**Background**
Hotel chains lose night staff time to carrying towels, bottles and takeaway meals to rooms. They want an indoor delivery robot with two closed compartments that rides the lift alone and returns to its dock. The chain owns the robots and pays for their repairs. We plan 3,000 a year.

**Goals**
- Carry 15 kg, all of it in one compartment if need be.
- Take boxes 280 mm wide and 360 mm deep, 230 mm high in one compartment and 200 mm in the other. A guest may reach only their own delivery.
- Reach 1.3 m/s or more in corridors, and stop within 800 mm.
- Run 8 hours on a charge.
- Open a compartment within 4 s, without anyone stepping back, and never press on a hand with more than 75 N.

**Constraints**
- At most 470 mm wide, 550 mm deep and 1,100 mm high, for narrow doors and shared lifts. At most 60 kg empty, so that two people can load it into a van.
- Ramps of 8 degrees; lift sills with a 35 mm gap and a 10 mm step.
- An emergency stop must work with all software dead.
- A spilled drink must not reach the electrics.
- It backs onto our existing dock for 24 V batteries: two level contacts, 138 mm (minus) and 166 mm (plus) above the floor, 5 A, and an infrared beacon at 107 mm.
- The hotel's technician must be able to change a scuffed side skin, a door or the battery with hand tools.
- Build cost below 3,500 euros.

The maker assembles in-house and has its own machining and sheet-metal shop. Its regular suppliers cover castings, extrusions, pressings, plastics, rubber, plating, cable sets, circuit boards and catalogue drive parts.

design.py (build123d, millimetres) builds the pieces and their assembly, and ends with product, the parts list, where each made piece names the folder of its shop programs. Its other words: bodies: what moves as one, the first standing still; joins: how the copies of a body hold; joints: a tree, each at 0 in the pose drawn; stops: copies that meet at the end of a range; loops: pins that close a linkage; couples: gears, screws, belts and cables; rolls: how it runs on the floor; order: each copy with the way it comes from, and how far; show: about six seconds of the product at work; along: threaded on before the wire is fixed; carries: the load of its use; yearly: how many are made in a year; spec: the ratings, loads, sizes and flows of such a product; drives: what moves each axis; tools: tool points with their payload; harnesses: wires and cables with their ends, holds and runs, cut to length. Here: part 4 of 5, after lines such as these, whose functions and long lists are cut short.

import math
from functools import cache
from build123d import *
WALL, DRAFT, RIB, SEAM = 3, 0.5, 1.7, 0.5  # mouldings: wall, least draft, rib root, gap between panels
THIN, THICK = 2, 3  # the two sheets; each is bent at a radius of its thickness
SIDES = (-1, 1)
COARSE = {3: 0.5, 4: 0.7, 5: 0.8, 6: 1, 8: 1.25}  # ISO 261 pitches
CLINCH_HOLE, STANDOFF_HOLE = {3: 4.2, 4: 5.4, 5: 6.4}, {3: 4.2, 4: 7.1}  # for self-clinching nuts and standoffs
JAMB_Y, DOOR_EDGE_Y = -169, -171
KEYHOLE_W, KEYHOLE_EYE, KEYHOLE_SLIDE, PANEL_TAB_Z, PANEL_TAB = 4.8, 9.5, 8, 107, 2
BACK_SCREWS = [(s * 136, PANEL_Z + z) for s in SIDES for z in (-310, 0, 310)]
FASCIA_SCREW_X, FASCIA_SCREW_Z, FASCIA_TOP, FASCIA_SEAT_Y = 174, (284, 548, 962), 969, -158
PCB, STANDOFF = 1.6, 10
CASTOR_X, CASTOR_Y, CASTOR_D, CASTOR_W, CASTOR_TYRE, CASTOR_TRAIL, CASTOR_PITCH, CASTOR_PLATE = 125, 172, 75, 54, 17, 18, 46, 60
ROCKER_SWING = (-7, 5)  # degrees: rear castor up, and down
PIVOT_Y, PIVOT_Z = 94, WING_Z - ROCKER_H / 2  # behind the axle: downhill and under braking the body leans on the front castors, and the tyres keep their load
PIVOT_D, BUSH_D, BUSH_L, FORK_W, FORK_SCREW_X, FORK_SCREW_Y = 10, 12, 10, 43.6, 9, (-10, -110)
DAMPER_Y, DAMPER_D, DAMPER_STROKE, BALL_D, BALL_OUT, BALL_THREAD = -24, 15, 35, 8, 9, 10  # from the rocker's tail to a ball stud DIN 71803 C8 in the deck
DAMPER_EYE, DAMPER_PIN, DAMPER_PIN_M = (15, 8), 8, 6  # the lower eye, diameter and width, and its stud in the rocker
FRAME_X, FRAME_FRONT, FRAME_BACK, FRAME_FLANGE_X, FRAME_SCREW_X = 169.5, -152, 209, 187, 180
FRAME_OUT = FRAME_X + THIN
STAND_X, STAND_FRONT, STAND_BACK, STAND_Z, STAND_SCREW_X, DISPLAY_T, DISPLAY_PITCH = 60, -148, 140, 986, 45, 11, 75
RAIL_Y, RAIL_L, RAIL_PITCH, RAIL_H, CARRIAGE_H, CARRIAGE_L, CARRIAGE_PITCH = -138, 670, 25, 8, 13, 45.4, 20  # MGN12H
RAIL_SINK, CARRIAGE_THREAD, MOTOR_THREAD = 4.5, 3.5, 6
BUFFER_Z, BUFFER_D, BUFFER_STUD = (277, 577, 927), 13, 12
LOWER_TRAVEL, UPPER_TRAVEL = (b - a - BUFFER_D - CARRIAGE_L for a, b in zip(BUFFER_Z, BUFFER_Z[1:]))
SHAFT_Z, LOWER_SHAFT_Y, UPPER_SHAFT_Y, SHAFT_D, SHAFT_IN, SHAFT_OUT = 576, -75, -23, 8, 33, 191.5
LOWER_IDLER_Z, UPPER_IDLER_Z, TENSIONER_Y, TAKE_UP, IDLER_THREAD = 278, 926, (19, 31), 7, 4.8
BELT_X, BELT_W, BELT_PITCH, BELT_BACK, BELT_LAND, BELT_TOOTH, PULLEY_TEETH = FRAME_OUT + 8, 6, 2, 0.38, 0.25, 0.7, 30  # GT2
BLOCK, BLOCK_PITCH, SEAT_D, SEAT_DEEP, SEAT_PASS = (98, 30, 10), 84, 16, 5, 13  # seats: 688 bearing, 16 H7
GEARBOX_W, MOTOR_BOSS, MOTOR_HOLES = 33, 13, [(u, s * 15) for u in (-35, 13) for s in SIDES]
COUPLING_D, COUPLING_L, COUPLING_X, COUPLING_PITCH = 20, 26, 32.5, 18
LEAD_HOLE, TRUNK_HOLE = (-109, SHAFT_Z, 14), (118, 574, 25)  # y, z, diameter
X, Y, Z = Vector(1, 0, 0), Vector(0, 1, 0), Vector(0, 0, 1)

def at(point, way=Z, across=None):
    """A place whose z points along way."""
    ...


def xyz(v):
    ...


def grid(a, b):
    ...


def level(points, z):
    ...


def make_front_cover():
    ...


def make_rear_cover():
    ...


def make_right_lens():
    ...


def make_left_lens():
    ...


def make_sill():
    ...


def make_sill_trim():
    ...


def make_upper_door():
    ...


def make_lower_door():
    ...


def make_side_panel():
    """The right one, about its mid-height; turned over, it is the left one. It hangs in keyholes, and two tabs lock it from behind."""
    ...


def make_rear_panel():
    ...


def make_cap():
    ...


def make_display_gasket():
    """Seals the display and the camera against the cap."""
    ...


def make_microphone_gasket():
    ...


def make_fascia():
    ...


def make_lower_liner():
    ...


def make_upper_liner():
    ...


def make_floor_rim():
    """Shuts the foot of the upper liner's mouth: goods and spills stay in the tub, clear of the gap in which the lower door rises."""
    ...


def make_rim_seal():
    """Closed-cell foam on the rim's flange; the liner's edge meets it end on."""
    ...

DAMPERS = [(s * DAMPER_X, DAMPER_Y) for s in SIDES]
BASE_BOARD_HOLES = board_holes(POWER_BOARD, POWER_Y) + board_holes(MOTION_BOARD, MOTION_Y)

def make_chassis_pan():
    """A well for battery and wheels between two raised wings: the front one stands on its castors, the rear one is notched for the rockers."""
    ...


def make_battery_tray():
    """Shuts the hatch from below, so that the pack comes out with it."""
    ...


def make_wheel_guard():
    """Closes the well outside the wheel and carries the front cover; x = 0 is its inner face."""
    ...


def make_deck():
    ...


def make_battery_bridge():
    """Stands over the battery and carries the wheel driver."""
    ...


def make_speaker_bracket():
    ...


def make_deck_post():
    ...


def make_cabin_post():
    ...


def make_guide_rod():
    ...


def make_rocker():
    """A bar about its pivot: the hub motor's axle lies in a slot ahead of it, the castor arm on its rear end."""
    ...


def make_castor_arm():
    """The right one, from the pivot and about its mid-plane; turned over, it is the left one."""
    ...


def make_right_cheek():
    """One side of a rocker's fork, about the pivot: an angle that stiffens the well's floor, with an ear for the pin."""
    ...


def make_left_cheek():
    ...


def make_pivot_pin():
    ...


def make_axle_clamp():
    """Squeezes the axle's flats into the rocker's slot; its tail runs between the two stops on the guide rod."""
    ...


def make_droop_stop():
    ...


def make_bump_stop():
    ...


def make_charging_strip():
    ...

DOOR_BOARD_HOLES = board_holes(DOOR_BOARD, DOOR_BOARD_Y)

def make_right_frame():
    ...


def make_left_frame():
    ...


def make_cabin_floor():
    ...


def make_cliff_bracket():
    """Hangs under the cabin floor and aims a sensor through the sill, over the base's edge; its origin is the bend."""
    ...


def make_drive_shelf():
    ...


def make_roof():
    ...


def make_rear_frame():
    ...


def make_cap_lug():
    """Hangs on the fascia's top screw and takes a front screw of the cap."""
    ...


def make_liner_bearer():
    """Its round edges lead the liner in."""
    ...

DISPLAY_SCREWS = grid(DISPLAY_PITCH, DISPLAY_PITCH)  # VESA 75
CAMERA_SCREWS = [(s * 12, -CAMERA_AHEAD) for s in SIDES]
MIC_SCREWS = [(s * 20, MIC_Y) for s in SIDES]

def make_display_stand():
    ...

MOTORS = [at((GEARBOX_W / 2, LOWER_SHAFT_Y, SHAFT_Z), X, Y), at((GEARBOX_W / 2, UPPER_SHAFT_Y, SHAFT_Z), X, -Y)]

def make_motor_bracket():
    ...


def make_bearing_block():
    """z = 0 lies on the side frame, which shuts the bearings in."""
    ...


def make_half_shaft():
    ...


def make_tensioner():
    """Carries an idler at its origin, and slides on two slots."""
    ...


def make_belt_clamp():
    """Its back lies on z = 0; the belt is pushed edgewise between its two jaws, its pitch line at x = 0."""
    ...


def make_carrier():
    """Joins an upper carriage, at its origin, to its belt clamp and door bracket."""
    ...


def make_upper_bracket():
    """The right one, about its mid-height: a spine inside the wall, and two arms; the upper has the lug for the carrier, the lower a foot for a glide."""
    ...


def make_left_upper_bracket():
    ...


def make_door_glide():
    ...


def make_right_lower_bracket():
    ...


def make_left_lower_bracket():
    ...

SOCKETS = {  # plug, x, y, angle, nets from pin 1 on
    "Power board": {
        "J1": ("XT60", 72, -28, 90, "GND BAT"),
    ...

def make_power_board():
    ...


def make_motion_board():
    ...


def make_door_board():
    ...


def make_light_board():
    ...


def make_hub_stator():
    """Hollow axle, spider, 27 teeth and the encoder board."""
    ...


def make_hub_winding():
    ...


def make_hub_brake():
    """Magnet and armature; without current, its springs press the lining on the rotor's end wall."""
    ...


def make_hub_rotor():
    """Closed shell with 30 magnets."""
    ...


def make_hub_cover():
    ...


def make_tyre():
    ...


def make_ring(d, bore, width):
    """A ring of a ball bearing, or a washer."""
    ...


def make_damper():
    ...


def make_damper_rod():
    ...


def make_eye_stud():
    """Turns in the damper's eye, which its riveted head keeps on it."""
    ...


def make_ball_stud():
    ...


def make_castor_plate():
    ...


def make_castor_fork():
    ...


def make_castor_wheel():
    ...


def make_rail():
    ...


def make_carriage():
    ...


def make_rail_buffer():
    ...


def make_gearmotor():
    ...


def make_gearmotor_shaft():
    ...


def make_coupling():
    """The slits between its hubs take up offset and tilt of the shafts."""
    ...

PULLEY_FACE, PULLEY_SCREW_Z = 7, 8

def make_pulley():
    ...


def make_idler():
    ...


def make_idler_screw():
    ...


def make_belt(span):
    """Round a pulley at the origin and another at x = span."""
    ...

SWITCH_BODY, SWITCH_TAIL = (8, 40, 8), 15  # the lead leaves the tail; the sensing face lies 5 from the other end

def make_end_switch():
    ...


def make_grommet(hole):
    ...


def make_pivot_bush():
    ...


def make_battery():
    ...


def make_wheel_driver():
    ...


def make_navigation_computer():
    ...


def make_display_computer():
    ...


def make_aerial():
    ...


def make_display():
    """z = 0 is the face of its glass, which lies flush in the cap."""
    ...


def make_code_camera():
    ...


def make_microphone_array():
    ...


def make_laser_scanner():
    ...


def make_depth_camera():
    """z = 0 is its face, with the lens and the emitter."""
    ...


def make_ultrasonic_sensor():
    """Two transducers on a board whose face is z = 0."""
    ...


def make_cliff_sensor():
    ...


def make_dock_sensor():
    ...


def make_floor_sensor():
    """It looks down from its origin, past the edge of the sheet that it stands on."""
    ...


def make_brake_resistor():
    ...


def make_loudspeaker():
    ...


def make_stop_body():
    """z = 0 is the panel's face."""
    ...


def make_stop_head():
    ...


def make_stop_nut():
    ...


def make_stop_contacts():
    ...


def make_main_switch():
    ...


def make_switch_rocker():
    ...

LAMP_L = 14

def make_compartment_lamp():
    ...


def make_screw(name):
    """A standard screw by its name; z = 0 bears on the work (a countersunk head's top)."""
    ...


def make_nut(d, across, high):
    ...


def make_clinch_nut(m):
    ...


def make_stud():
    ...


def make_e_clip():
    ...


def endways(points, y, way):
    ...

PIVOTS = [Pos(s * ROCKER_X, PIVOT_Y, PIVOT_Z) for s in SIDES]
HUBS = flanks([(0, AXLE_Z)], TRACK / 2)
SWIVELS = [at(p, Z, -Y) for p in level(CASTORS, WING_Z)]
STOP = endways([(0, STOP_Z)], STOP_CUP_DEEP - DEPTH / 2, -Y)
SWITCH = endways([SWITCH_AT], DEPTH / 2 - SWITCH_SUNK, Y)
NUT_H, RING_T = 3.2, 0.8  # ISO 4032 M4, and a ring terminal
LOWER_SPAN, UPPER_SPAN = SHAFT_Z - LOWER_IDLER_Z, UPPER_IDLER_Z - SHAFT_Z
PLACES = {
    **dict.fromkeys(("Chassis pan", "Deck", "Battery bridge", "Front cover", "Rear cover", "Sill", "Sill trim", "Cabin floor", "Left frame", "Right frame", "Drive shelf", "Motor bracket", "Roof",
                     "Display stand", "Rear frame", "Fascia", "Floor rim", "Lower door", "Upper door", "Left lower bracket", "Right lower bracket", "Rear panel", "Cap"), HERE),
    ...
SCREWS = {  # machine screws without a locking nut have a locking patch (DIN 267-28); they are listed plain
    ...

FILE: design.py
    "Rear panel screw": ("ISO7380 M4x8", endways(BACK_SCREWS, FRAME_BACK + THIN + WALL, Y)),
}
PLACES |= {name: places for name, (_, places) in SCREWS.items()}

FRAMES, FASCIA_BOSS = ("Left frame", "Right frame"), FASCIA_SEAT_Y - JAMB_Y
CLINCHED = [  # thread, its screws, their grip, and the sheets that share the nuts evenly
    (3, PLACES["Speaker screw"], 1 + THIN, "Speaker bracket"),
    (3, PLACES["Rail screw"], RAIL_H - RAIL_SINK + THIN, *FRAMES),
    (3, PLACES["Rail buffer"], RAIL_H + THIN, *FRAMES),
    (3, PLACES["Switch screw"], SWITCH_BODY[2] + THIN, *FRAMES),
    (4, PLACES["Bracket screw"], THIN + THICK, "Chassis pan"),
    (4, PLACES["Rear cover screw"][::2], WALL + THICK, "Chassis pan"),
    (4, PLACES["Guard screw"], THICK + THIN, "Wheel guard"),
    (4, PLACES["Driver screw"], 2 * THIN, "Battery bridge"),
    (4, PLACES["Computer screw"] + PLACES["Resistor screw"], THIN + THICK, "Deck"),
    (4, PLACES["Rear cover screw"][1::2], WALL + THICK, "Deck"),
    (4, PLACES["Floor screw"], THIN + THICK, "Cabin floor"),
    (4, PLACES["Fascia screw"][::2], FASCIA_BOSS + THICK, "Cabin floor"),
    (4, PLACES["Tensioner screw"], THICK + THIN, *FRAMES),
    (4, PLACES["Rear frame screw"], 2 * THIN, *FRAMES),
    (4, PLACES["Tab screw"], PANEL_TAB + 2 * THIN, *FRAMES),
    (4, PLACES["Idler screw"], THICK, "Tensioner"),
    (4, PLACES["Shelf screw"] + PLACES["Motor foot screw"], 2 * THIN, "Drive shelf"),
    (4, PLACES["Fascia screw"][1::2], FASCIA_BOSS + THIN, "Drive shelf"),
    (4, PLACES["Roof screw"] + PLACES["Head screw"] + PLACES["Stand screw"] + PLACES["Aerial screw"], 2 * THIN, "Roof"),
    (4, PLACES["Lug screw"], FASCIA_BOSS + 2 * THIN, "Roof"),
    (4, PLACES["Rear panel screw"], WALL + THIN, "Rear frame"),
    (5, PLACES["Hatch screw"], THIN + THICK, "Chassis pan"),
    (5, PLACES["Fork screw"], 2 * THICK, "Left cheek", "Right cheek"),
    (5, PLACES["Battery screw"], 2 * THIN, "Battery tray"),
]
NUTS_IN = {}  # for each copy of a sheet, its nuts
for m, screws, grip, *sheets in CLINCHED:
    hosts, nuts = [f"{name}-{k + 1}" for name in sheets for k in range(len(PLACES[name]))], PLACES.setdefault(f"Clinch nut M{m}", [])
    for k, head in enumerate(screws):
        nuts.append(head * at((0, 0, -grip), -Z))
        NUTS_IN.setdefault(hosts[k * len(hosts) // len(screws)], []).append(f"Clinch nut M{m}-{len(nuts)}")


def screw(name):
    return make_screw(SCREWS[name][0])


if __name__ == "__main__":
    assembly = Compound(children=[
        *[place * make_chassis_pan() for place in PLACES["Chassis pan"]],  # Chassis pan
        *[place * make_deck() for place in PLACES["Deck"]],  # Deck

        *[place * make_battery_bridge() for place in PLACES["Battery bridge"]],  # Battery bridge
        *[place * make_front_cover() for place in PLACES["Front cover"]],  # Front cover
        *[place * make_rear_cover() for place in PLACES["Rear cover"]],  # Rear cover
        *[place * make_sill() for place in PLACES["Sill"]],  # Sill
        *[place * make_sill_trim() for place in PLACES["Sill trim"]],  # Sill trim
        *[place * make_cabin_floor() for place in PLACES["Cabin floor"]],  # Cabin floor
        *[place * make_left_frame() for place in PLACES["Left frame"]],  # Left frame
        *[place * make_right_frame() for place in PLACES["Right frame"]],  # Right frame
        *[place * make_drive_shelf() for place in PLACES["Drive shelf"]],  # Drive shelf
        *[place * make_motor_bracket() for place in PLACES["Motor bracket"]],  # Motor bracket
        *[place * make_roof() for place in PLACES["Roof"]],  # Roof
        *[place * make_display_stand() for place in PLACES["Display stand"]],  # Display stand
        *[place * make_rear_frame() for place in PLACES["Rear frame"]],  # Rear frame
        *[place * make_fascia() for place in PLACES["Fascia"]],  # Fascia
        *[place * make_lower_door() for place in PLACES["Lower door"]],  # Lower door
        *[place * make_upper_door() for place in PLACES["Upper door"]],  # Upper door
        *[place * make_left_lower_bracket() for place in PLACES["Left lower bracket"]],  # Left lower bracket
        *[place * make_right_lower_bracket() for place in PLACES["Right lower bracket"]],  # Right lower bracket
        *[place * make_rear_panel() for place in PLACES["Rear panel"]],  # Rear panel
        *[place * make_cap() for place in PLACES["Cap"]],  # Cap
        *[place * make_wheel_guard() for place in PLACES["Wheel guard"]],  # Wheel guard
        *[place * make_ring(STANDOFF_HOLE[4], 4, 6) for place in PLACES["Cover standoff"]],  # Cover standoff
        *[place * make_ring(STANDOFF_HOLE[3], 3, STANDOFF) for place in PLACES["Board standoff"]],  # Board standoff
        *[place * make_deck_post() for place in PLACES["Deck post"]],  # Deck post
        *[place * make_cabin_post() for place in PLACES["Cabin post"]],  # Cabin post
        *[place * make_guide_rod() for place in PLACES["Guide rod"]],  # Guide rod
        *[place * make_droop_stop() for place in PLACES["Droop stop"]],  # Droop stop
        *[place * make_bump_stop() for place in PLACES["Bump stop"]],  # Bump stop
        *[place * make_left_cheek() for place in PLACES["Left cheek"]],  # Left cheek
        *[place * make_right_cheek() for place in PLACES["Right cheek"]],  # Right cheek
        *[place * make_rocker() for place in PLACES["Rocker"]],  # Rocker
        *[place * make_castor_arm() for place in PLACES["Castor arm"]],  # Castor arm
        *[place * make_pivot_bush() for place in PLACES["Pivot bush"]],  # Pivot bush
        *[place * make_pivot_pin() for place in PLACES["Pivot pin"]],  # Pivot pin
        *[place * make_e_clip() for place in PLACES["Pivot clip"]],  # Pivot clip
        *[place * make_axle_clamp() for place in PLACES["Axle clamp"]],  # Axle clamp
        *[place * make_damper() for place in PLACES["Damper"]],  # Damper
        *[place * make_damper_rod() for place in PLACES["Damper rod"]],  # Damper rod
        *[place * make_eye_stud() for place in PLACES["Rocker stud"]],  # Rocker stud
        *[place * make_ball_stud() for place in PLACES["Deck stud"]],  # Deck stud
        *[place * make_nut(5, 8, 4.7) for place in PLACES["Damper nut"]],  # Damper nut
        *[place * make_hub_brake() for place in PLACES["Hub brake"]],  # Hub brake
        *[place * make_hub_stator() for place in PLACES["Hub stator"]],  # Hub stator
        *[place * make_hub_winding() for place in PLACES["Hub winding"]],  # Hub winding
        *[place * make_hub_rotor() for place in PLACES["Hub rotor"]],  # Hub rotor
        *[place * make_hub_cover() for place in PLACES["Hub cover"]],  # Hub cover
        *[place * make_tyre() for place in PLACES["Tyre"]],  # Tyre
        *[place * make_ring(22.8, 17, 10) for place in PLACES["Hub inner ring"]],  # Hub inner ring
        *[place * make_ring(35, 23, 10) for place in PLACES["Hub outer ring"]],  # Hub outer ring
        *[place * make_castor_plate() for place in PLACES["Castor plate"]],  # Castor plate
        *[place * make_castor_fork() for place in PLACES["Castor fork"]],  # Castor fork
        *[place * make_castor_wheel() for place in PLACES["Castor wheel"]],  # Castor wheel
        *[place * make_battery_tray() for place in PLACES["Battery tray"]],  # Battery tray
        *[place * make_battery() for place in PLACES["Battery"]],  # Battery
        *[place * make_wheel_driver() for place in PLACES["Wheel driver"]],  # Wheel driver
        *[place * make_power_board() for place in PLACES["Power board"]],  # Power board
        *[place * make_motion_board() for place in PLACES["Motion board"]],  # Motion board
        *[place * make_door_board() for place in PLACES["Door board"]],  # Door board
        *[place * make_light_board() for place in PLACES["Light board"]],  # Light board
        *[place * make_speaker_bracket() for place in PLACES["Speaker bracket"]],  # Speaker bracket
        *[place * make_loudspeaker() for place in PLACES["Loudspeaker"]],  # Loudspeaker
        *[place * make_cliff_bracket() for place in PLACES["Cliff bracket"]],  # Cliff bracket
        *[place * make_cliff_sensor() for place in PLACES["Cliff sensor"]],  # Cliff sensor
        *[place * make_floor_sensor() for place in PLACES["Floor sensor"]],  # Floor sensor
        *[place * make_depth_camera() for place in PLACES["Depth camera"]],  # Depth camera
        *[place * make_brake_resistor() for place in PLACES["Brake resistor"]],  # Brake resistor
        *[place * make_dock_sensor() for place in PLACES["Dock sensor"]],  # Dock sensor
        *[place * make_navigation_computer() for place in PLACES["Navigation computer"]],  # Navigation computer
        *[place * make_laser_scanner() for place in PLACES["Laser scanner"]],  # Laser scanner
        *[place * make_left_lens() for place in PLACES["Left lens"]],  # Left lens
        *[place * make_right_lens() for place in PLACES["Right lens"]],  # Right lens
        *[place * make_ultrasonic_sensor() for place in PLACES["Ultrasonic sensor"]],  # Ultrasonic sensor
        *[place * make_stop_body() for place in PLACES["Stop button body"]],  # Stop button body
        *[place * make_stop_head() for place in PLACES["Stop button head"]],  # Stop button head
        *[place * make_stop_contacts() for place in PLACES["Stop button contacts"]],  # Stop button contacts
        *[place * make_stop_nut() for place in PLACES["Stop button nut"]],  # Stop button nut
        *[place * make_main_switch() for place in PLACES["Main switch"]],  # Main switch
        *[place * make_switch_rocker() for place in PLACES["Switch rocker"]],  # Switch rocker
        *[place * make_charging_strip() for place in PLACES["Charging strip"]],  # Charging strip
        *[place * make_stud() for place in PLACES["Strip stud"]],  # Strip stud
        *[place * make_nut(4, 7, NUT_H) for place in PLACES["Strip nut"]],  # Strip nut
        *[place * make_nut(4, 7, NUT_H) for place in PLACES["Terminal nut"]],  # Terminal nut
        *[place * make_liner_bearer() for place in PLACES["Liner bearer"]],  # Liner bearer
        *[place * make_floor_rim() for place in PLACES["Floor rim"]],  # Floor rim
        *[place * make_rim_seal() for place in PLACES["Rim seal"]],  # Rim seal
        *[place * make_door_glide() for place in PLACES["Door glide"]],  # Door glide
        *[place * make_gearmotor() for place in PLACES["Gearmotor"]],  # Gearmotor
        *[place * make_gearmotor_shaft() for place in PLACES["Gearmotor shaft"]],  # Gearmotor shaft
        *[place * make_coupling() for place in PLACES["Coupling"]],  # Coupling
        *[place * make_half_shaft() for place in PLACES["Half shaft"]],  # Half shaft
        *[place * make_bearing_block() for place in PLACES["Bearing block"]],  # Bearing block
        *[place * make_ring(10.6, SHAFT_D, SEAT_DEEP) for place in PLACES["Shaft inner ring"]],  # Shaft inner ring
        *[place * make_ring(SEAT_D, 11, SEAT_DEEP) for place in PLACES["Shaft outer ring"]],  # Shaft outer ring
        *[place * make_pulley() for place in PLACES["Pulley"]],  # Pulley
        *[place * make_tensioner() for place in PLACES["Tensioner"]],  # Tensioner
        *[place * make_idler_screw() for place in PLACES["Idler screw"]],  # Idler screw
        *[place * make_idler() for place in PLACES["Idler"]],  # Idler
        *[place * make_belt(LOWER_SPAN) for place in PLACES["Lower belt"]],  # Lower belt
        *[place * make_belt(UPPER_SPAN) for place in PLACES["Upper belt"]],  # Upper belt
        *[place * make_belt_clamp() for place in PLACES["Belt clamp"]],  # Belt clamp
        *[place * make_rail() for place in PLACES["Rail"]],  # Rail
        *[place * make_carriage() for place in PLACES["Carriage"]],  # Carriage
        *[place * make_rail_buffer() for place in PLACES["Rail buffer"]],  # Rail buffer
        *[place * make_carrier() for place in PLACES["Carrier"]],  # Carrier
        *[place * make_end_switch() for place in PLACES["End switch"]],  # End switch
        *[place * make_grommet(LEAD_HOLE[2]) for place in PLACES["Lead grommet"]],  # Lead grommet
        *[place * make_grommet(TRUNK_HOLE[2]) for place in PLACES["Trunk grommet"]],  # Trunk grommet
        *[place * make_left_upper_bracket() for place in PLACES["Left upper bracket"]],  # Left upper bracket
        *[place * make_upper_bracket() for place in PLACES["Upper bracket"]],  # Upper bracket
        *[place * make_side_panel() for place in PLACES["Side panel"]],  # Side panel
        *[place * make_display_computer() for place in PLACES["Display computer"]],  # Display computer
        *[place * make_aerial() for place in PLACES["Aerial"]],  # Aerial
        *[place * make_display() for place in PLACES["Display"]],  # Display
        *[place * make_code_camera() for place in PLACES["Code camera"]],  # Code camera
        *[place * make_microphone_array() for place in PLACES["Microphone array"]],  # Microphone array
        *[place * make_display_gasket() for place in PLACES["Display gasket"]],  # Display gasket
        *[place * make_microphone_gasket() for place in PLACES["Microphone gasket"]],  # Microphone gasket
        *[place * make_cap_lug() for place in PLACES["Cap lug"]],  # Cap lug
        *[place * make_lower_liner() for place in PLACES["Lower liner"]],  # Lower liner
        *[place * make_upper_liner() for place in PLACES["Upper liner"]],  # Upper liner
        *[place * make_compartment_lamp() for place in PLACES["Compartment lamp"]],  # Compartment lamp
        *[place * make_nut(12, 18, 6) for place in PLACES["Lamp nut"]],  # Lamp nut
        *[place * screw("Guard screw") for place in PLACES["Guard screw"]],  # Guard screw
        *[place * screw("Deck post screw") for place in PLACES["Deck post screw"]],  # Deck post screw
        *[place * screw("Cabin post screw") for place in PLACES["Cabin post screw"]],  # Cabin post screw
        *[place * screw("Rod screw") for place in PLACES["Rod screw"]],  # Rod screw
        *[place * screw("Fork screw") for place in PLACES["Fork screw"]],  # Fork screw
        *[place * screw("Clamp screw") for place in PLACES["Clamp screw"]],  # Clamp screw
        *[place * screw("Arm screw") for place in PLACES["Arm screw"]],  # Arm screw
        *[place * screw("Front castor screw") for place in PLACES["Front castor screw"]],  # Front castor screw
        *[place * screw("Castor screw") for place in PLACES["Castor screw"]],  # Castor screw
        *[place * screw("Battery screw") for place in PLACES["Battery screw"]],  # Battery screw
        *[place * screw("Hatch screw") for place in PLACES["Hatch screw"]],  # Hatch screw
        *[place * screw("Bracket screw") for place in PLACES["Bracket screw"]],  # Bracket screw
        *[place * screw("Driver screw") for place in PLACES["Driver screw"]],  # Driver screw
        *[place * screw("Speaker screw") for place in PLACES["Speaker screw"]],  # Speaker screw
        *[place * screw("Sensor screw") for place in PLACES["Sensor screw"]],  # Sensor screw
        *[place * screw("Floor sensor screw") for place in PLACES["Floor sensor screw"]],  # Floor sensor screw
        *[place * screw("Depth camera screw") for place in PLACES["Depth camera screw"]],  # Depth camera screw
        *[place * screw("Aerial screw") for place in PLACES["Aerial screw"]],  # Aerial screw
        *[place * screw("Rim screw") for place in PLACES["Rim screw"]],  # Rim screw
        *[place * screw("Cliff screw") for place in PLACES["Cliff screw"]],  # Cliff screw
        *[place * screw("Resistor screw") for place in PLACES["Resistor screw"]],  # Resistor screw
        *[place * screw("Board screw") for place in PLACES["Board screw"]],  # Board screw
        *[place * screw("Computer screw") for place in PLACES["Computer screw"]],  # Computer screw
        *[place * screw("Head screw") for place in PLACES["Head screw"]],  # Head screw
        *[place * screw("Scanner screw") for place in PLACES["Scanner screw"]],  # Scanner screw
        *[place * screw("Light screw") for place in PLACES["Light screw"]],  # Light screw
        *[place * screw("Lens screw") for place in PLACES["Lens screw"]],  # Lens screw
        *[place * screw("Sonar screw") for place in PLACES["Sonar screw"]],  # Sonar screw
        *[place * screw("Front cover screw") for place in PLACES["Front cover screw"]],  # Front cover screw
        *[place * screw("Rear cover screw") for place in PLACES["Rear cover screw"]],  # Rear cover screw
        *[place * screw("Trim screw") for place in PLACES["Trim screw"]],  # Trim screw
        *[place * screw("Sill screw") for place in PLACES["Sill screw"]],  # Sill screw
        *[place * screw("Floor screw") for place in PLACES["Floor screw"]],  # Floor screw
        *[place * screw("Shelf screw") for place in PLACES["Shelf screw"]],  # Shelf screw
        *[place * screw("Roof screw") for place in PLACES["Roof screw"]],  # Roof screw
        *[place * screw("Bearer screw") for place in PLACES["Bearer screw"]],  # Bearer screw
        *[place * screw("Motor screw") for place in PLACES["Motor screw"]],  # Motor screw
        *[place * screw("Motor foot screw") for place in PLACES["Motor foot screw"]],  # Motor foot screw
        *[place * screw("Block screw") for place in PLACES["Block screw"]],  # Block screw
        *[place * screw("Set screw") for place in PLACES["Set screw"]],  # Set screw
        *[place * screw("Tensioner screw") for place in PLACES["Tensioner screw"]],  # Tensioner screw
        *[place * screw("Rail screw") for place in PLACES["Rail screw"]],  # Rail screw
        *[place * screw("Switch screw") for place in PLACES["Switch screw"]],  # Switch screw
        *[place * screw("Lower carriage screw") for place in PLACES["Lower carriage screw"]],  # Lower carriage screw
        *[place * screw("Upper carriage screw") for place in PLACES["Upper carriage screw"]],  # Upper carriage screw
        *[place * screw("Lower grip screw") for place in PLACES["Lower grip screw"]],  # Lower grip screw
        *[place * screw("Upper grip screw") for place in PLACES["Upper grip screw"]],  # Upper grip screw
        *[place * screw("Carrier screw") for place in PLACES["Carrier screw"]],  # Carrier screw
        *[place * screw("Lower door screw") for place in PLACES["Lower door screw"]],  # Lower door screw
        *[place * screw("Upper door screw") for place in PLACES["Upper door screw"]],  # Upper door screw
        *[place * screw("Fascia screw") for place in PLACES["Fascia screw"]],  # Fascia screw
        *[place * screw("Lug screw") for place in PLACES["Lug screw"]],  # Lug screw
        *[place * screw("Display screw") for place in PLACES["Display screw"]],  # Display screw
        *[place * screw("Module screw") for place in PLACES["Module screw"]],  # Module screw
        *[place * screw("Stand screw") for place in PLACES["Stand screw"]],  # Stand screw
        *[place * screw("Panel screw") for place in PLACES["Panel screw"]],  # Panel screw
        *[place * screw("Tab screw") for place in PLACES["Tab screw"]],  # Tab screw
        *[place * screw("Cap screw") for place in PLACES["Cap screw"]],  # Cap screw
        *[place * screw("Rear frame screw") for place in PLACES["Rear frame screw"]],  # Rear frame screw
        *[place * screw("Liner screw") for place in PLACES["Liner screw"]],  # Liner screw
        *[place * screw("Rear panel screw") for place in PLACES["Rear panel screw"]],  # Rear panel screw
        *[place * make_clinch_nut(3) for place in PLACES["Clinch nut M3"]],  # Clinch nut M3
        *[place * make_clinch_nut(4) for place in PLACES["Clinch nut M4"]],  # Clinch nut M4
        *[place * make_clinch_nut(5) for place in PLACES["Clinch nut M5"]],  # Clinch nut M5
    ])

# ---------------------------------------------------------------- pieces
WHITE, LAVENDER, BLACK = "#f1f2f5 plastic", "#a7b2e2 plastic", "black plastic"
MADE = [
    ("PC-ABS", WHITE, ("Front cover", "Rear cover", "Cap")),
    ("ABS", WHITE, ("Sill", "Sill trim", "Fascia", "Floor rim", "Lower liner", "Upper liner")),
    ("ABS", LAVENDER, ("Lower door", "Upper door", "Side panel", "Rear panel")),
    ("PC", "frosted clear", ("Left lens", "Right lens")),
    ("acetal (POM)", BLACK, ("Belt clamp",)),
    ("structural steel S355", "zinc steel", ("Chassis pan", "Deck", "Left cheek", "Right cheek", "Castor arm", "Axle clamp", "Cabin floor", "Tensioner", "Upper bracket", "Left upper bracket", "Left lower bracket", "Right lower bracket", "Cap lug")),
    ("steel DC01", "zinc steel", ("Wheel guard", "Battery tray", "Battery bridge", "Speaker bracket", "Cliff bracket", "Motor bracket")),
    ("aluminium 5052-H32", "aluminium", ("Left frame", "Right frame", "Drive shelf", "Roof", "Rear frame", "Display stand")),
    ("free-cutting steel 11SMnPb30", "blackened steel", ("Guide rod", "Pivot pin")),
    ("hardened shaft steel", "ground steel", ("Half shaft",)),
    ("aluminium 6061-T6", "aluminium", ("Deck post", "Cabin post", "Rocker", "Liner bearer", "Bearing block", "Carrier")),
    ("rubber PU", "black rubber", ("Droop stop", "Bump stop")),
    ("foam", "dark grey foam", ("Rim seal", "Display gasket", "Microphone gasket")),
    ("felt", "grey felt", ("Door glide",)),
    ("brass C260", "nickel", ("Charging strip",)),
    ("FR4", "green plastic", ("Power board", "Motion board", "Door board")),
    ("FR4", "white plastic", ("Light board",)),
]


def threads(d, points, way, length, male=False, pitch=None):
    return [{"male": male, "d": d, "pitch": pitch or COARSE[d], "from": xyz(p), "to": xyz(Vector(p) + way * length)} for p in points]


def unit(name, material, finish, grams, **more):
    return {"bought": name, "material": material, "finish": finish, "grams": grams, **more}


HUB = "hub motor 6.5 inch 24 V 150 W, 6 N m, with bearings, Hall sensors, encoder, tyre and spring-applied brake"  # the brake: 24 V, 0.25 A to lift; it holds 6 N m and slips at 5
DAMPER = f"hydraulic damper {DAMPER_D} x {DAMPER_STROKE} stroke, 1.5 N s/mm both ways, 800 N, with a swaged ball joint M5 and an eye on a stud M{DAMPER_PIN_M}"
CASTOR = "twin-wheel castor 75, tapped plate 60 x 60, 75 kg"
GEARMOTOR = "worm gear motor 24 V 100 rpm, 0.65 N m, 58 x 40, two 8 mm shafts, Hall encoder"  # it draws 1 A at that torque
GUIDE = f"profile rail miniature 12, {RAIL_L} long, with two long carriages"
IDLER = "idler pulley GT2, 30 teeth, on a shoulder screw M4"
STOP_BUTTON = "mushroom emergency stop for a 22 mm hole, twist release, two NC contacts 3 A"
MAIN_SWITCH = "snap-in rocker switch for a 20 mm hole, on-off-on, 6 A"  # run, off, push
BOUGHT = {
    "Hub stator": unit(HUB, "steel", "steel", 850),
    "Hub winding": unit(HUB, "copper", "copper", 380),
    "Hub brake": unit(HUB, "steel", "steel", 290),
    "Hub rotor": unit(HUB, "aluminium", "dark grey paint", 950),
    "Hub cover": unit(HUB, "aluminium", "dark grey paint", 170),
    "Hub inner ring": unit(HUB, "bearing steel", "steel", 12),
    "Hub outer ring": unit(HUB, "bearing steel", "steel", 27),
    "Tyre": unit(HUB, "rubber", "black rubber", 400),
    "Damper": unit(DAMPER, "steel", "black paint", 45),
    "Damper rod": unit(DAMPER, "steel", "chrome", 25),
    **{name: unit(DAMPER, "steel", "zinc steel", grams, threads=threads(m, [(0, 0, 0)], -Z, BALL_THREAD, True)) for name, m, grams in (("Rocker stud", DAMPER_PIN_M, 10), ("Deck stud", 5, 5))},
    "Castor plate": unit(CASTOR, "zinc steel", "zinc steel", 160, threads=threads(5, level(grid(CASTOR_PITCH, CASTOR_PITCH), 0), -Z, 5)),
    "Castor fork": unit(CASTOR, "PA6", BLACK, 67),
    "Castor wheel": unit(CASTOR, "PA6", BLACK, 51),
    "Pivot bush": unit(f"flanged plain bush {PIVOT_D} x {BUSH_D} x {BUSH_L}, polymer", "PA6", "grey plastic", 0.7),
    "Gearmotor": unit(GEARMOTOR, "zinc alloy", "zinc alloy", 400, threads=threads(4, level(MOTOR_HOLES, 0), -Z, MOTOR_THREAD)),
    "Gearmotor shaft": unit(GEARMOTOR, "steel", "steel", 25),
    "Coupling": unit(f"flexible slit coupling {COUPLING_D} x {COUPLING_L} for two 8 mm shafts, 1 N m", "aluminium", "aluminium", 15,
                     threads=threads(4, [(SHAFT_D / 2, 0, s * COUPLING_PITCH / 2) for s in SIDES], X, (COUPLING_D - SHAFT_D) / 2)),
    "Pulley": unit("GT2 pulley of 30 teeth for an 8 mm shaft with a flat", "aluminium", "aluminium", 8.4, threads=threads(4, [(SHAFT_D / 2, 0, PULLEY_SCREW_Z)], X, 4)),
    "Idler": unit(IDLER, "aluminium", "aluminium", 7),
    "Idler screw": unit(IDLER, "steel", "blackened steel", 4, threads=threads(4, [(0, 0, 0)], -Z, IDLER_THREAD, True)),
    **{name: unit(f"timing belt round-tooth 2 mm, 6 wide, endless, {2 * span + PULLEY_TEETH * BELT_PITCH} long", "rubber", "black rubber", 5, flexible=True) for name, span in (("Lower belt", LOWER_SPAN), ("Upper belt", UPPER_SPAN))},
    "Rail": unit(GUIDE, "bearing steel", "ground steel", 435),
    "Carriage": unit(GUIDE, "bearing steel", "ground steel", 54, threads=threads(3, level(grid(CARRIAGE_PITCH, CARRIAGE_PITCH), CARRIAGE_H), -Z, CARRIAGE_THREAD)),
    "Rail buffer": unit(f"rubber buffer {BUFFER_D} x 4.5 on a stud M3 x {BUFFER_STUD}", "rubber", "black rubber", 2, threads=threads(3, [(0, 0, 0)], -Z, BUFFER_STUD, True)),
    "End switch": unit("inductive proximity switch 8 x 8 x 40, side face, 24 V NPN, 3 mm, with lead", "zinc alloy", "nickel", 12),
    **{name: unit(f"rubber grommet for a {hole[2]} mm hole in 2 mm sheet", "rubber", "black rubber", 2) for name, hole in (("Lead grommet", LEAD_HOLE), ("Trunk grommet", TRUNK_HOLE))},
    "Battery": unit("lithium-ion battery pack 25.2 V 24 Ah, 30 A, with protection board (BMS), thermistor and lead", "ABS", "#27477d plastic", 4600),
    "Wheel driver": unit("two-channel servo driver for hub motors, 24 V 2 x 15 A, 30 A peak, CAN, separate logic supply, wired enable, brake chopper", "aluminium", "black paint", 430),
    "Navigation computer": unit("fanless computer 12 V 15 W with audio amplifier", "aluminium", "black paint", 620),
    "Display computer": unit("Android computer 12 V 8 W with Wi-Fi, 4G and lift radio", "aluminium", "black paint", 240),
    "Aerial": unit("monopole aerial on a flange, for a ground plane, with coax lead and SMA plug", "ABS", BLACK, 12),
    "Display": unit("touch display 10.1 inch, 3 W, VESA 75", "glass", "black glass", 420, threads=threads(4, level(DISPLAY_SCREWS, -DISPLAY_T), Z, 5)),
    "Code camera": unit("code camera module, USB 5 V 0.5 W", "ABS", BLACK, 8, threads=threads(3, [(x, 0, 0) for x, _ in CAMERA_SCREWS], Z, 5)),
    "Microphone array": unit("six-microphone array, USB 5 V 0.5 W", "ABS", BLACK, 35, threads=threads(3, [(x, 0, 0) for x, _ in MIC_SCREWS], Z, 5)),
    "Laser scanner": unit("laser scanner 270 degrees, 25 m, 12 V 2 W", "PC", BLACK, 190),
    "Ultrasonic sensor": unit("ultrasonic distance sensor 5 V 0.1 W", "ABS", "dark grey plastic", 9),
    "Cliff sensor": unit("laser time-of-flight distance sensor, 2 degree beam, 8 m, 5 V 0.35 W", "ABS", BLACK, 4),
    "Floor sensor": unit("laser triangulation distance sensor, 2 degree beam, 40 to 300 mm, 5 V 0.15 W", "ABS", BLACK, 4),
    "Depth camera": unit("time-of-flight depth camera module, 70 x 28 degrees, 4 m, USB 5 V 1.5 W", "ABS", BLACK, 10),
    "Brake resistor": unit("wirewound resistor in an aluminium housing, 5 ohm 100 W", "aluminium", "aluminium", 115),
    "Dock sensor": unit("infrared docking receiver 5 V 0.02 W", "ABS", BLACK, 4),
    "Loudspeaker": unit("loudspeaker 4 ohm 3 W in a square frame of 40", "steel", "black paint", 44),
    "Stop button body": unit(STOP_BUTTON, "PA6", "#e4e0e2 plastic", 14, threads=threads(22, [(0, 0, -0.5)], -Z, 12.5, True, 1.5)),
    "Stop button head": unit(STOP_BUTTON, "PA6", "#ee2a2a plastic", 9),
    "Stop button nut": unit(STOP_BUTTON, "PA6", "grey plastic", 4, threads=threads(22, [(0, 0, 0)], -Z, 6, pitch=1.5)),
    "Stop button contacts": unit(STOP_BUTTON, "PA6", "grey plastic", 28),
    "Main switch": unit(MAIN_SWITCH, "PA6", BLACK, 4.1),
    "Switch rocker": unit(MAIN_SWITCH, "PC", BLACK, 1.6),
    "Compartment lamp": unit("LED lamp 24 V 1 W, stem M12 x 1, with lead", "PC", "white plastic", 9, threads=threads(12, [(0, 0, 0)], -Z, LAMP_L, True, 1)),
    **{name: {"bought": size} for name, size in (("Cover standoff", "STANDOFF M4x6"), ("Board standoff", f"STANDOFF M3x{STANDOFF}"), ("Pivot clip", "DIN6799 8"), ("Strip stud", "STUD M4x15"), ("Strip nut", "ISO4032 M4"),
                                                 ("Terminal nut", "ISO4032 M4"), ("Damper nut", "ISO4032 M5"), ("Lamp nut", "ISO4035 M12x1"), ("Shaft inner ring", "BEARING 688"), ("Shaft outer ring", "BEARING 688"))},
    **{f"Clinch nut M{m}": {"bought": f"CLINCH M{m}"} for m in CLINCH_HOLE},
    **{name: {"bought": size} for name, (size, _) in SCREWS.items()},
}


# ---------------------------------------------------------------- bodies and joints
def copies(*names):
    return [f"{name}-{k + 1}" for name in names for k in range(len(PLACES[name]))]


def share(k, n, *names):
    """Of each name's copies the k-th of n equal runs: one side, one end."""
    return [copy for name in names for copy in copies(name)[k * len(PLACES[name]) // n:(k + 1) * len(PLACES[name]) // n]]


def of_door(k, *names):
    return [copy for name in names for copy in copies(name)[k::2]]


def place_of(copy):
    name, number = copy.rsplit("-", 1)
    return PLACES[name][int(number) - 1]


def joint(name, kind, on, place, axis, **more):
    return {"name": name, "type": kind, "on": on, "moves": name, "at": xyz(place.position), "axis": xyz(axis), **more}


HANDS, DOORS = list(enumerate(("left", "right"))), list(enumerate(("lower", "upper")))
TURNS = [360 * travel / (PULLEY_TEETH * BELT_PITCH) for travel in (LOWER_TRAVEL, UPPER_TRAVEL)]  # of the shafts, in degrees
HUB_FIXED, HUB_TURNING = ("Hub stator", "Hub winding", "Hub brake", "Hub inner ring"), ("Hub rotor", "Hub cover", "Tyre", "Hub outer ring")
BODIES = {
    "chassis": ["Chassis pan-1"],
    **{f"{hand} rocker": share(k, 2, "Rocker", "Pivot bush", "Axle clamp", "Clamp screw", "Castor arm", "Arm screw", "Castor screw", "Rocker stud", *HUB_FIXED) + [f"Castor plate-{k + 3}"] for k, hand in HANDS},
    **{f"{hand} {name.lower()}": share(k, 2, name) for k, hand in HANDS for name in ("Damper", "Damper rod")},
    **{f"{hand} wheel": share(k, 2, *HUB_TURNING) for k, hand in HANDS},
    **{f"swivel {k}": [copy] for k, copy in enumerate(copies("Castor fork"), 1)},
    **{f"castor wheel {k}": [copy] for k, copy in enumerate(copies("Castor wheel"), 1)},
    "lower door": copies("Lower door", "Left lower bracket", "Right lower bracket", "Lower door screw", "Lower carriage screw", "Lower grip screw") + of_door(0, "Carriage", "Belt clamp"),
    "upper door": copies("Upper door", "Left upper bracket", "Upper bracket", "Carrier", "Upper door screw", "Upper carriage screw", "Upper grip screw", "Carrier screw") + of_door(1, "Carriage", "Belt clamp") + share(1, 2, "Door glide"),
    **{f"{door} shaft": of_door(k, "Gearmotor shaft", "Coupling", "Half shaft", "Shaft inner ring", "Pulley", "Set screw") for k, door in DOORS},
    **{f"idler {k}": [copy] for k, copy in enumerate(copies("Idler"), 1)},
    "stop button": ["Stop button head-1"],
    "rocker": ["Switch rocker-1"],
}
JOINTS = [
    *[joint(f"{hand} rocker", "hinge", "chassis", PIVOTS[k], -X, range=list(ROCKER_SWING), holds_by="load") for k, hand in HANDS],  # it follows the floor
    *[joint(f"{hand} damper", "hinge", "chassis", PLACES["Damper"][k], X, range=[-2, 2]) for k, hand in HANDS],
    *[joint(f"{hand} damper rod", "slide", f"{hand} damper", PLACES["Damper"][k], -Z, range=[s * DAMPER_STROKE / 2 for s in SIDES]) for k, hand in HANDS],
    *[joint(f"{hand} wheel", "hinge", f"{hand} rocker", HUBS[k], X) for k, hand in HANDS],
    *[joint(f"swivel {k + 1}", "hinge", on, SWIVELS[k], Z) for k, on in enumerate(("chassis", "chassis", "left rocker", "right rocker"))],
    *[joint(f"castor wheel {k}", "hinge", f"swivel {(k + 1) // 2}", place, X) for k, place in enumerate(PLACES["Castor wheel"], 1)],
    joint("lower door", "slide", "chassis", place_of("Carriage-3"), Z, range=[0, LOWER_TRAVEL]),
    joint("upper door", "slide", "chassis", place_of("Carriage-4"), -Z, range=[0, UPPER_TRAVEL]),
    *[joint(f"{door} shaft", "hinge", "chassis", MOTORS[k], X * SIDES[k], range=[0, TURNS[k]]) for k, door in DOORS],
    *[joint(f"idler {k}", "hinge", "chassis", place, X) for k, place in enumerate(PLACES["Idler"], 1)],
    joint("stop button", "slide", "chassis", STOP[0], Y, range=[0, 5], holds_by=["Stop button body-1", "Stop button head-1"]),
    joint("rocker", "hinge", "chassis", SWITCH[0], X, range=[0, 20], holds_by=["Main switch-1", "Switch rocker-1"]),
]
LOOPS = [{"between": [f"{hand} damper rod", f"{hand} rocker"], "at": [*DAMPERS[k], PIVOT_Z], "axis": xyz(X)} for k, hand in HANDS]
BELTS = ["Lower belt-1", "Upper belt-1", "Lower belt-2", "Upper belt-2"]
COUPLES = [
    # pulley and clamp don't touch: both mesh with the belt, here as on the other side; the couple names its two ends
    *[{"follows": f"{door} door", "drive": f"{door} shaft", "ratio": PULLEY_TEETH * BELT_PITCH / 360, "between": [f"Belt clamp-{k + 3}", f"Pulley-{k + 3}"]} for k, door in DOORS],
    *[{"follows": f"idler {k + 1}", "drive": f"{DOORS[k % 2][1]} shaft", "between": [f"Idler-{k + 1}", f"Pulley-{k + 1}"], "belt": belt} for k, belt in enumerate(BELTS)],
]
STOPS = [
    *[{"joint": f"{hand} rocker", "at": angle, "between": share(k, 2, "Axle clamp", stop)} for k, hand in HANDS for angle, stop in zip(ROCKER_SWING, ("Droop stop", "Bump stop"))],
    *[{"joint": f"{door} door", "at": travel, "between": [f"Carriage-{k + 1}", f"Rail buffer-{buffer}"]} for k, door in DOORS for travel, buffer in ((0, 2 * k + 1), ((LOWER_TRAVEL, UPPER_TRAVEL)[k], 2))],
]


def joined(name, to, how):
    """Shares the copies of name out evenly among those that they are joined to."""
    return [[copy, other, how] for k, other in enumerate(to) for copy in share(k, len(to), name)]


IN_BASE = len(BASE_BOARD_HOLES)
JOINS = [
    *joined("Board standoff", ["Chassis pan-1"] * IN_BASE + ["Drive shelf-1"] * len(DOOR_BOARD_HOLES), "press"),
    *[[nut, sheet, "press"] for sheet, nuts in NUTS_IN.items() for nut in nuts],
    *[join for name, to in (("Cover standoff", "Wheel guard"), ("Strip stud", "Charging strip"), ("Pivot bush", "Rocker"), ("Droop stop", "Guide rod"), ("Bump stop", "Guide rod"))
      for join in joined(name, copies(to), "press")],
    *joined("Shaft outer ring", copies("Bearing block"), "press"),  # a push fit in H7, shut in between shoulder and frame
    *joined("Shaft inner ring", copies("Half shaft"), "press"),  # a push fit on h6; the coupling locates the shaft
    *[join for name, to in (("Rim seal", "Floor rim"), ("Display gasket", "Display"), ("Microphone gasket", "Microphone array")) for join in joined(name, copies(to), "glue")],  # self-adhesive
    *joined("Door glide", ["Fascia-1"] * 2 + copies("Left upper bracket", "Upper bracket"), "glue"),
    ["Main switch-1", "Rear cover-1", "snap"],
]


# ---------------------------------------------------------------- order of assembly
def put(what, way=None, travel=60, **more):
    step = {"put": what if isinstance(what, list) else [what] if what[0] == "@" else copies(what), **more}
    return step if way is None else step | {"from": xyz(way), "travel": travel}


def fit(*what, travel=25, back=1):
    """Steps for copies that each go in along their own axis."""
    ways = {}
    for copy in (c for w in what for c in (w if isinstance(w, list) else copies(w))):
        ways.setdefault(tuple(xyz(Plane(place_of(copy)).z_dir * back)), []).append(copy)
    return [put(group, way, travel) for way, group in ways.items()]


def built(name, way, travel, *steps):
    """A group that is built aside, and the step that brings it in."""
    return [{"group": name, "steps": list(steps)}, put("@" + name, way, travel)]


def nutted(sheet):
    """A sheet, and the nuts that are pressed into it after plating."""
    return [put([sheet]), *fit(NUTS_IN[sheet], travel=8)]


def with_nuts(sheets, way, travel):
    return [step for sheet in sheets for step in built(sheet.lower().replace("-", " "), way, travel, *nutted(sheet))]


def each_side(steps):
    return [step for k, hand in HANDS for step in steps(hand, X * SIDES[k], lambda *names: share(k, 2, *names))]


def guard_steps(hand, out, own):
    return built(f"{hand} guard", out, 60, *nutted(*own("Wheel guard")), put(own("Cover standoff"), -out, 15))


def wheel_steps(hand, out, own):
    return built(f"{hand} drive", Z, 200, put(own("Rocker")), *fit(own("Pivot bush")), *with_nuts(own("Left cheek"), -X, 30), *with_nuts(own("Right cheek"), X, 30),
                 put(own("Pivot pin"), out), put(own("Pivot clip"), Z, 20), put(own(*HUB_FIXED, *HUB_TURNING), out), put(own("Axle clamp"), -Y, 90), *fit(own("Clamp screw"), travel=35),
                 put(own("Castor arm"), Z), *fit(own("Arm screw")),
                 put(own("Damper", "Damper rod", "Rocker stud", "Deck stud"), -out, 30))


def door_drive_steps(hand, out, own):
    """The shafts line the bearing block up with the gearboxes before it is screwed tight."""
    return [*built(f"{hand} bearings", -out, 30, put(own("Bearing block")), *[put(own("Shaft outer ring", "Shaft inner ring")[k::2], out, 15) for k, _ in DOORS]),
            put(own("Half shaft"), out, 170), *fit(own("Block screw")), put(own("Pulley"), out)]


def frame_steps(hand, out, own):
    return built(f"{hand} side", out, 60, *nutted(f"{hand.title()} frame-1"), put(own("Rail", "Carriage"), out), *with_nuts(own("Tensioner"), out, 25),
                 *fit(own("Rail screw", "Rail buffer", "End switch", "Lead grommet", "Trunk grommet")),
                 *fit(own("Switch screw", "Tensioner screw")), *[put(own("Idler screw", "Idler")[k::2], out) for k, _ in DOORS])


def panel_steps(hand, out, own):
    return [{"group": f"{hand} panel", "steps": [put(own("Side panel")), *fit(own("Panel screw"))]}, put(f"@{hand} panel", path=[xyz(Y * KEYHOLE_SLIDE), xyz(out * 60)])]


def light_steps(k):
    inward = Y * -SIDES[k]
    return [put(share(k, 2, "Light board"), inward), *fit(share(k, 2, "Light screw")), put(share(k, 2, "Left lens", "Right lens"), -inward, 80), *fit(share(k, 2, "Lens screw"))]


ORDER = [
    *nutted("Chassis pan-1"), put(copies("Board standoff")[:IN_BASE], -Z, 20), *each_side(guard_steps), *fit("Guard screw"),
    put("Deck post", Z), *fit(share(0, 2, "Deck post screw")), *each_side(wheel_steps), *fit("Fork screw"),
    put("Droop stop", -Y, 30), put("Guide rod", Z, 170), *fit(share(0, 2, "Rod screw")), put("Bump stop", Z, 120),
    *[put(share(k, 4, "Castor plate", "Castor fork", "Castor wheel"), -Z) for k in range(4)], *fit("Front castor screw", "Castor screw"),
    *with_nuts(copies("Battery bridge", "Speaker bracket"), Z, 110), *fit("Bracket screw"), put("Wheel driver", Z), *fit("Driver screw"),
    *fit("Loudspeaker"), *fit("Speaker screw"), *fit("Dock sensor", "Floor sensor", "Power board", "Motion board"), *fit(copies("Sensor screw")[:2], "Floor sensor screw", copies("Board screw")[:IN_BASE]),
    *built("deck", Z, 60, *nutted("Deck-1"), put("Cabin post", Z), *fit(share(0, 2, "Cabin post screw")), put("Navigation computer", Z), *fit("Computer screw"),
           put("Laser scanner", Z), *fit("Scanner screw"), *fit("Depth camera"), *fit("Depth camera screw"), put("Brake resistor", -Z), *fit("Resistor screw")),
    *fit(share(1, 2, "Deck post screw", "Rod screw"), "Damper nut"),
    *built("cabin frame", Z, 60, *nutted("Cabin floor-1"), put("Cliff bracket", -Z), *fit("Cliff screw"), *fit("Cliff sensor"), *fit(copies("Sensor screw")[2:]),
           *each_side(frame_steps), *fit("Floor screw"), put("Sill", -Z), *fit("Sill screw")),
    *fit(share(1, 2, "Cabin post screw")),

    *built("drive shelf", -Y, 420, *nutted("Drive shelf-1"), put(copies("Board standoff")[IN_BASE:], -Z, 20),
           *built("motors", Z, 60, put("Motor bracket"), *[put(of_door(k, "Gearmotor", "Gearmotor shaft"), -X) for k, _ in DOORS], *fit("Motor screw")),
           *fit("Motor foot screw"), *fit("Coupling"), put("Door board", Z), *fit(copies("Board screw")[IN_BASE:])),
    *fit("Shelf screw"), *each_side(door_drive_steps), *fit("Set screw", travel=10),
    put(BELTS, in_place="threaded"),  # endless: slipped over the flanges while the idlers are slack
    *fit("Belt clamp"), *fit("Carrier"), *fit("Upper carriage screw", "Upper grip screw"),
    put(share(0, 3, "Liner bearer"), path=[[0, 0, 16], [0, 350, 0]]), put(copies("Liner bearer")[1:], Y, 200), *fit("Bearer screw"),
    *built("roof", Z, 60, *nutted("Roof-1"), put("Display computer", Z), *fit("Head screw"), *fit("Aerial"), *fit("Aerial screw"),
           *built("display", Z, 60, put("Display stand"), *fit("Display", "Code camera", "Microphone array"), *fit("Display screw", "Module screw", travel=12),
                  *fit("Display gasket", "Microphone gasket")), *fit("Stand screw")),
    *fit("Roof screw"), put("Fascia", path=[[0, 0, 10], [0, -120, 0]]), *fit("Fascia screw"), *fit(share(0, 2, "Door glide")), put("Sill trim", Z), *fit("Trim screw"),
    *built("floor rim", -Y, 60, put("Floor rim"), *fit("Rim seal")), *fit("Rim screw"),
    put("Cap lug", -Y), *fit("Lug screw"), put("Cap", Z, 80), *fit("Cap screw"),
    *built("lower leaf", -Y, 160, put("Lower door"), put(copies("Left lower bracket", "Right lower bracket"), Y), *fit("Lower door screw")), *fit("Lower carriage screw", "Lower grip screw"),
    *built("upper leaf", -Y, 160, put("Upper door"), put(copies("Left upper bracket", "Upper bracket"), Y), *fit("Upper door screw", share(1, 2, "Door glide"))), *fit("Carrier screw"),
    *built("compartments", Y, 420, *nutted("Rear frame-1"),
           *[step for k, door in DOORS for step in built(f"{door} compartment", -Y, 30, put(f"{door.title()} liner"), put(share(k, 2, "Compartment lamp"), -Y), put(share(k, 2, "Lamp nut"), Y))], *fit("Liner screw")),
    *fit("Rear frame screw"), *each_side(panel_steps), *fit("Tab screw"), put("Rear panel", Y), *fit("Rear panel screw", travel=45),
    *built("pack", -Z, 160, *nutted("Battery tray-1"), put("Battery", Z), *fit("Battery screw")), *fit("Hatch screw"),
    *built("front cover", -Y, 320, put("Front cover"), *light_steps(0), put("Ultrasonic sensor", Y), *fit("Sonar screw"),
           put(copies("Stop button body", "Stop button head"), -Y, 70), put("Stop button nut", Y), put("Stop button contacts", Y)),
    *fit("Front cover screw"),
    *built("rear cover", Y, 220, put("Rear cover"), *light_steps(1), put(copies("Main switch", "Switch rocker"), Y),
           *[step for k in (0, 1) for step in built(f"strip {k + 1}", Y, 30, put(share(k, 2, "Charging strip")), put(share(k, 2, "Strip stud"), Y, 20))], *fit("Strip nut"), *fit("Terminal nut")),
    *fit("Rear cover screw"),
]


# ---------------------------------------------------------------- wiring
# BAT        pack, 25.2 V, 30 A, on XT60 plugs and AWG12 silicone wire (38 A), as DRIVE_24V is; charged from the strips through F4 (7.5 A) and a diode
# DRIVE_24V  BAT through F1 (25 A) and relays K2 and K1 in series, 15 A at the motors' rating and 27 A for seconds: wheel driver, and by the motor leads both hub motors
# DOOR_24V   DRIVE_24V through F2 (2 A), 1.3 A: by the trunk to the two bridges of the door board, each limited to 0.64 A, and by the door leads to gearmotors and encoders
# +24V       BAT through F3 (3 A) and the main switch at "run", 2.5 A at most: converters, lights, lamps, end switches, the wheel driver's logic and encoders, and COIL
# COIL       +24V through the stop button, 0.6 A: the coils of K1, K2 and K3, the wheel driver's enable input by the driver bus, and BRAKE
# BRAKE      COIL through K3, which closes with K2, 0.5 A: by the motor leads it lifts both hub brakes. With K3 at rest, the main switch at "push" lifts them, and all else is off
# +12V       power board, 1.6 A: navigation computer, scanner, depth camera, loudspeakers; door board, 1 A: display computer, display, camera, microphones
# +5V        power board, 0.35 A: motion board, ultrasonic, cliff, floor and dock sensors
# Start      K1 closes, and DRIVE_24V charges through 47 ohm; then K2 closes without inrush. The controller reads the rail on BUS, and doesn't start with a welded contact
# Braking    the controller keeps it to 1.6 m/s2, 530 from the top speed of 1.3 m/s; ramps are taken at 0.3 m/s and 0.3 m/s2, 150 to stop. The driver's chopper burns in the resistor what a full pack can't take
# Stop       one contact breaks COIL: with no controller or bus, the driver is disabled, the relays cut all drives in 20 ms, and the brakes bite in 60 ms and stop the robot within 520.
#            The other tells the controller, which lets the relays go as well. The brakes also hold when the robot is off, a fuse blows or the pack trips
FREE_LENGTHS = {  # from each end or hold to the next
    "Battery lead": [150], "Driver supply": [85], "Driver bus": [110], "Board link": [88, 86, 86, 88], "Dock sensor": [50], "Brake resistor": [75, 80, 75, 85],
    "Left motor lead": [180, 75, 60, 88, 175], "Left end switches": [148, 146, 140, 42, 76, 81, 62], "Left cliff sensor": [115, 105, 105], "Left loudspeaker": [60, 155],
    "Right motor lead": [180, 75, 60, 88, 175], "Right end switches": [142, 146, 135, 42, 105, 102, 58], "Right cliff sensor": [115, 105, 105], "Right loudspeaker": [60, 155],
    "Left floor sensors": [135, 138, 113, 125, 148], "Right floor sensors": [135, 138, 113, 125, 148], "Depth camera": [50, 115], "Wi-Fi aerial": [110, 115], "Lift aerial": [70, 65], "4G aerial": [110, 65],
    "Front cover loom": [400, 105, 95, 85, 140, 120, 135], "Rear cover loom": [340, 44, 75, 70, 120, 70, 120, 135], "Computer supply": [140, 60],
    "Scanner": [110], "Trunk": [205, 170, 100, 90, 228], "Network": [52, 200, 100, 90, 155, 115, 115, 193], "Lower door lead": [95, 86, 86, 145], "Upper door lead": [65],
    "Lower lamp": [135], "Upper lamp": [150, 210], "Display computer supply": [218, 115, 115, 138, 70], "Display": [125], "Camera": [125, 155], "Microphones": [90],
}
COLOURS = ("yellow", "green", "blue", "white", "orange", "violet", "grey", "brown")


def plug(board, ref, copy=1, **more):
    return {"board": f"{board} board-{copy}", "ref": ref, "keyed": f"label {ref}", **more}


def nets_of(end):
    return SOCKETS[end["board"].rsplit("-", 1)[0]][end["ref"]][-1].split()


def port(copy, by, mouth, out, row, **more):
    """An end on a bought unit, from its place in the unit's own frame."""
    place = place_of(copy)
    mouth, out, row = ((place * Pos(v)).position for v in (mouth, out, row))
    return {"on": copy, "by": by, "at": xyz(mouth), "out": xyz(out - place.position), "row": xyz(row - place.position), **more}


def ties(copy, points, along):
    return [{"tie": copy, "at": xyz(p), "along": xyz(along)} for p in points]


def flat_ties(copy, slots, z):
    return [tie for x, y, angle in slots for tie in ties(copy, [(x, y, z)], Y if angle else X)]


def frame_ties(side, slots, r):
    return ties("Left frame-1" if side < 0 else "Right frame-1", [(side * (FRAME_OUT + r), y, z) for y, z, _ in slots], Z)


def wires(nets, size, amps, a="a", b="b", pins=None):
    """Pin 1, 2, ... of b to the same, or the given, pins of a. Supplies carry amps, signals next to nothing."""
    rows = []
    for k, pin in enumerate(pins or range(1, len(nets) + 1), 1):
        net = nets[pin - 1]
        live = net[0] == "+" or net.endswith(("24V", "BAT", "CHARGE", "FUSED", "BRAKE", "PUSH"))
        loaded = live or net.endswith(("GND", "LIGHT", "LAMP", "COIL", "CHOPPER", "M1", "M2", "M3")) or net.startswith("SOUND")
        rows.append([net, f"{a}.{pin}", f"{b}.{k}", f"{size} {'red' if live else 'black' if net == 'GND' else COLOURS[pin % len(COLOURS)]}", amps if loaded else 0.02])
    return rows


def harness(name, after, ends, runs, rows, cover=None, **more):
    """runs: names of ends, holds and points in turn; the cover goes on the first run."""
    holds, laid, free = {}, [], iter(FREE_LENGTHS.get(name, ()))
    for run in runs:
        via = []
        for item in run:
            if isinstance(item, dict):
                key = next((k for k, hold in holds.items() if hold == item), f"h{len(holds) + 1}")
                holds[key], item = item, key
            if via and isinstance(via[-1], str):
                via.append(next(free, 0))
            via.append(item if isinstance(item, str) else list(item))
        laid.append({"via": via, "cover": cover} if cover and not laid else via)
    return {"name": name, "after": after, "ends": ends, "holds": holds, "runs": laid, "wires": rows, **more}


def lead(name, after, a, way, b, size, amps, nets=None, cover=None):
    return harness(name, after, {"a": a, "b": b}, [["a", *way, "b"]], wires(nets.split() if nets else nets_of(a), size, amps), cover)
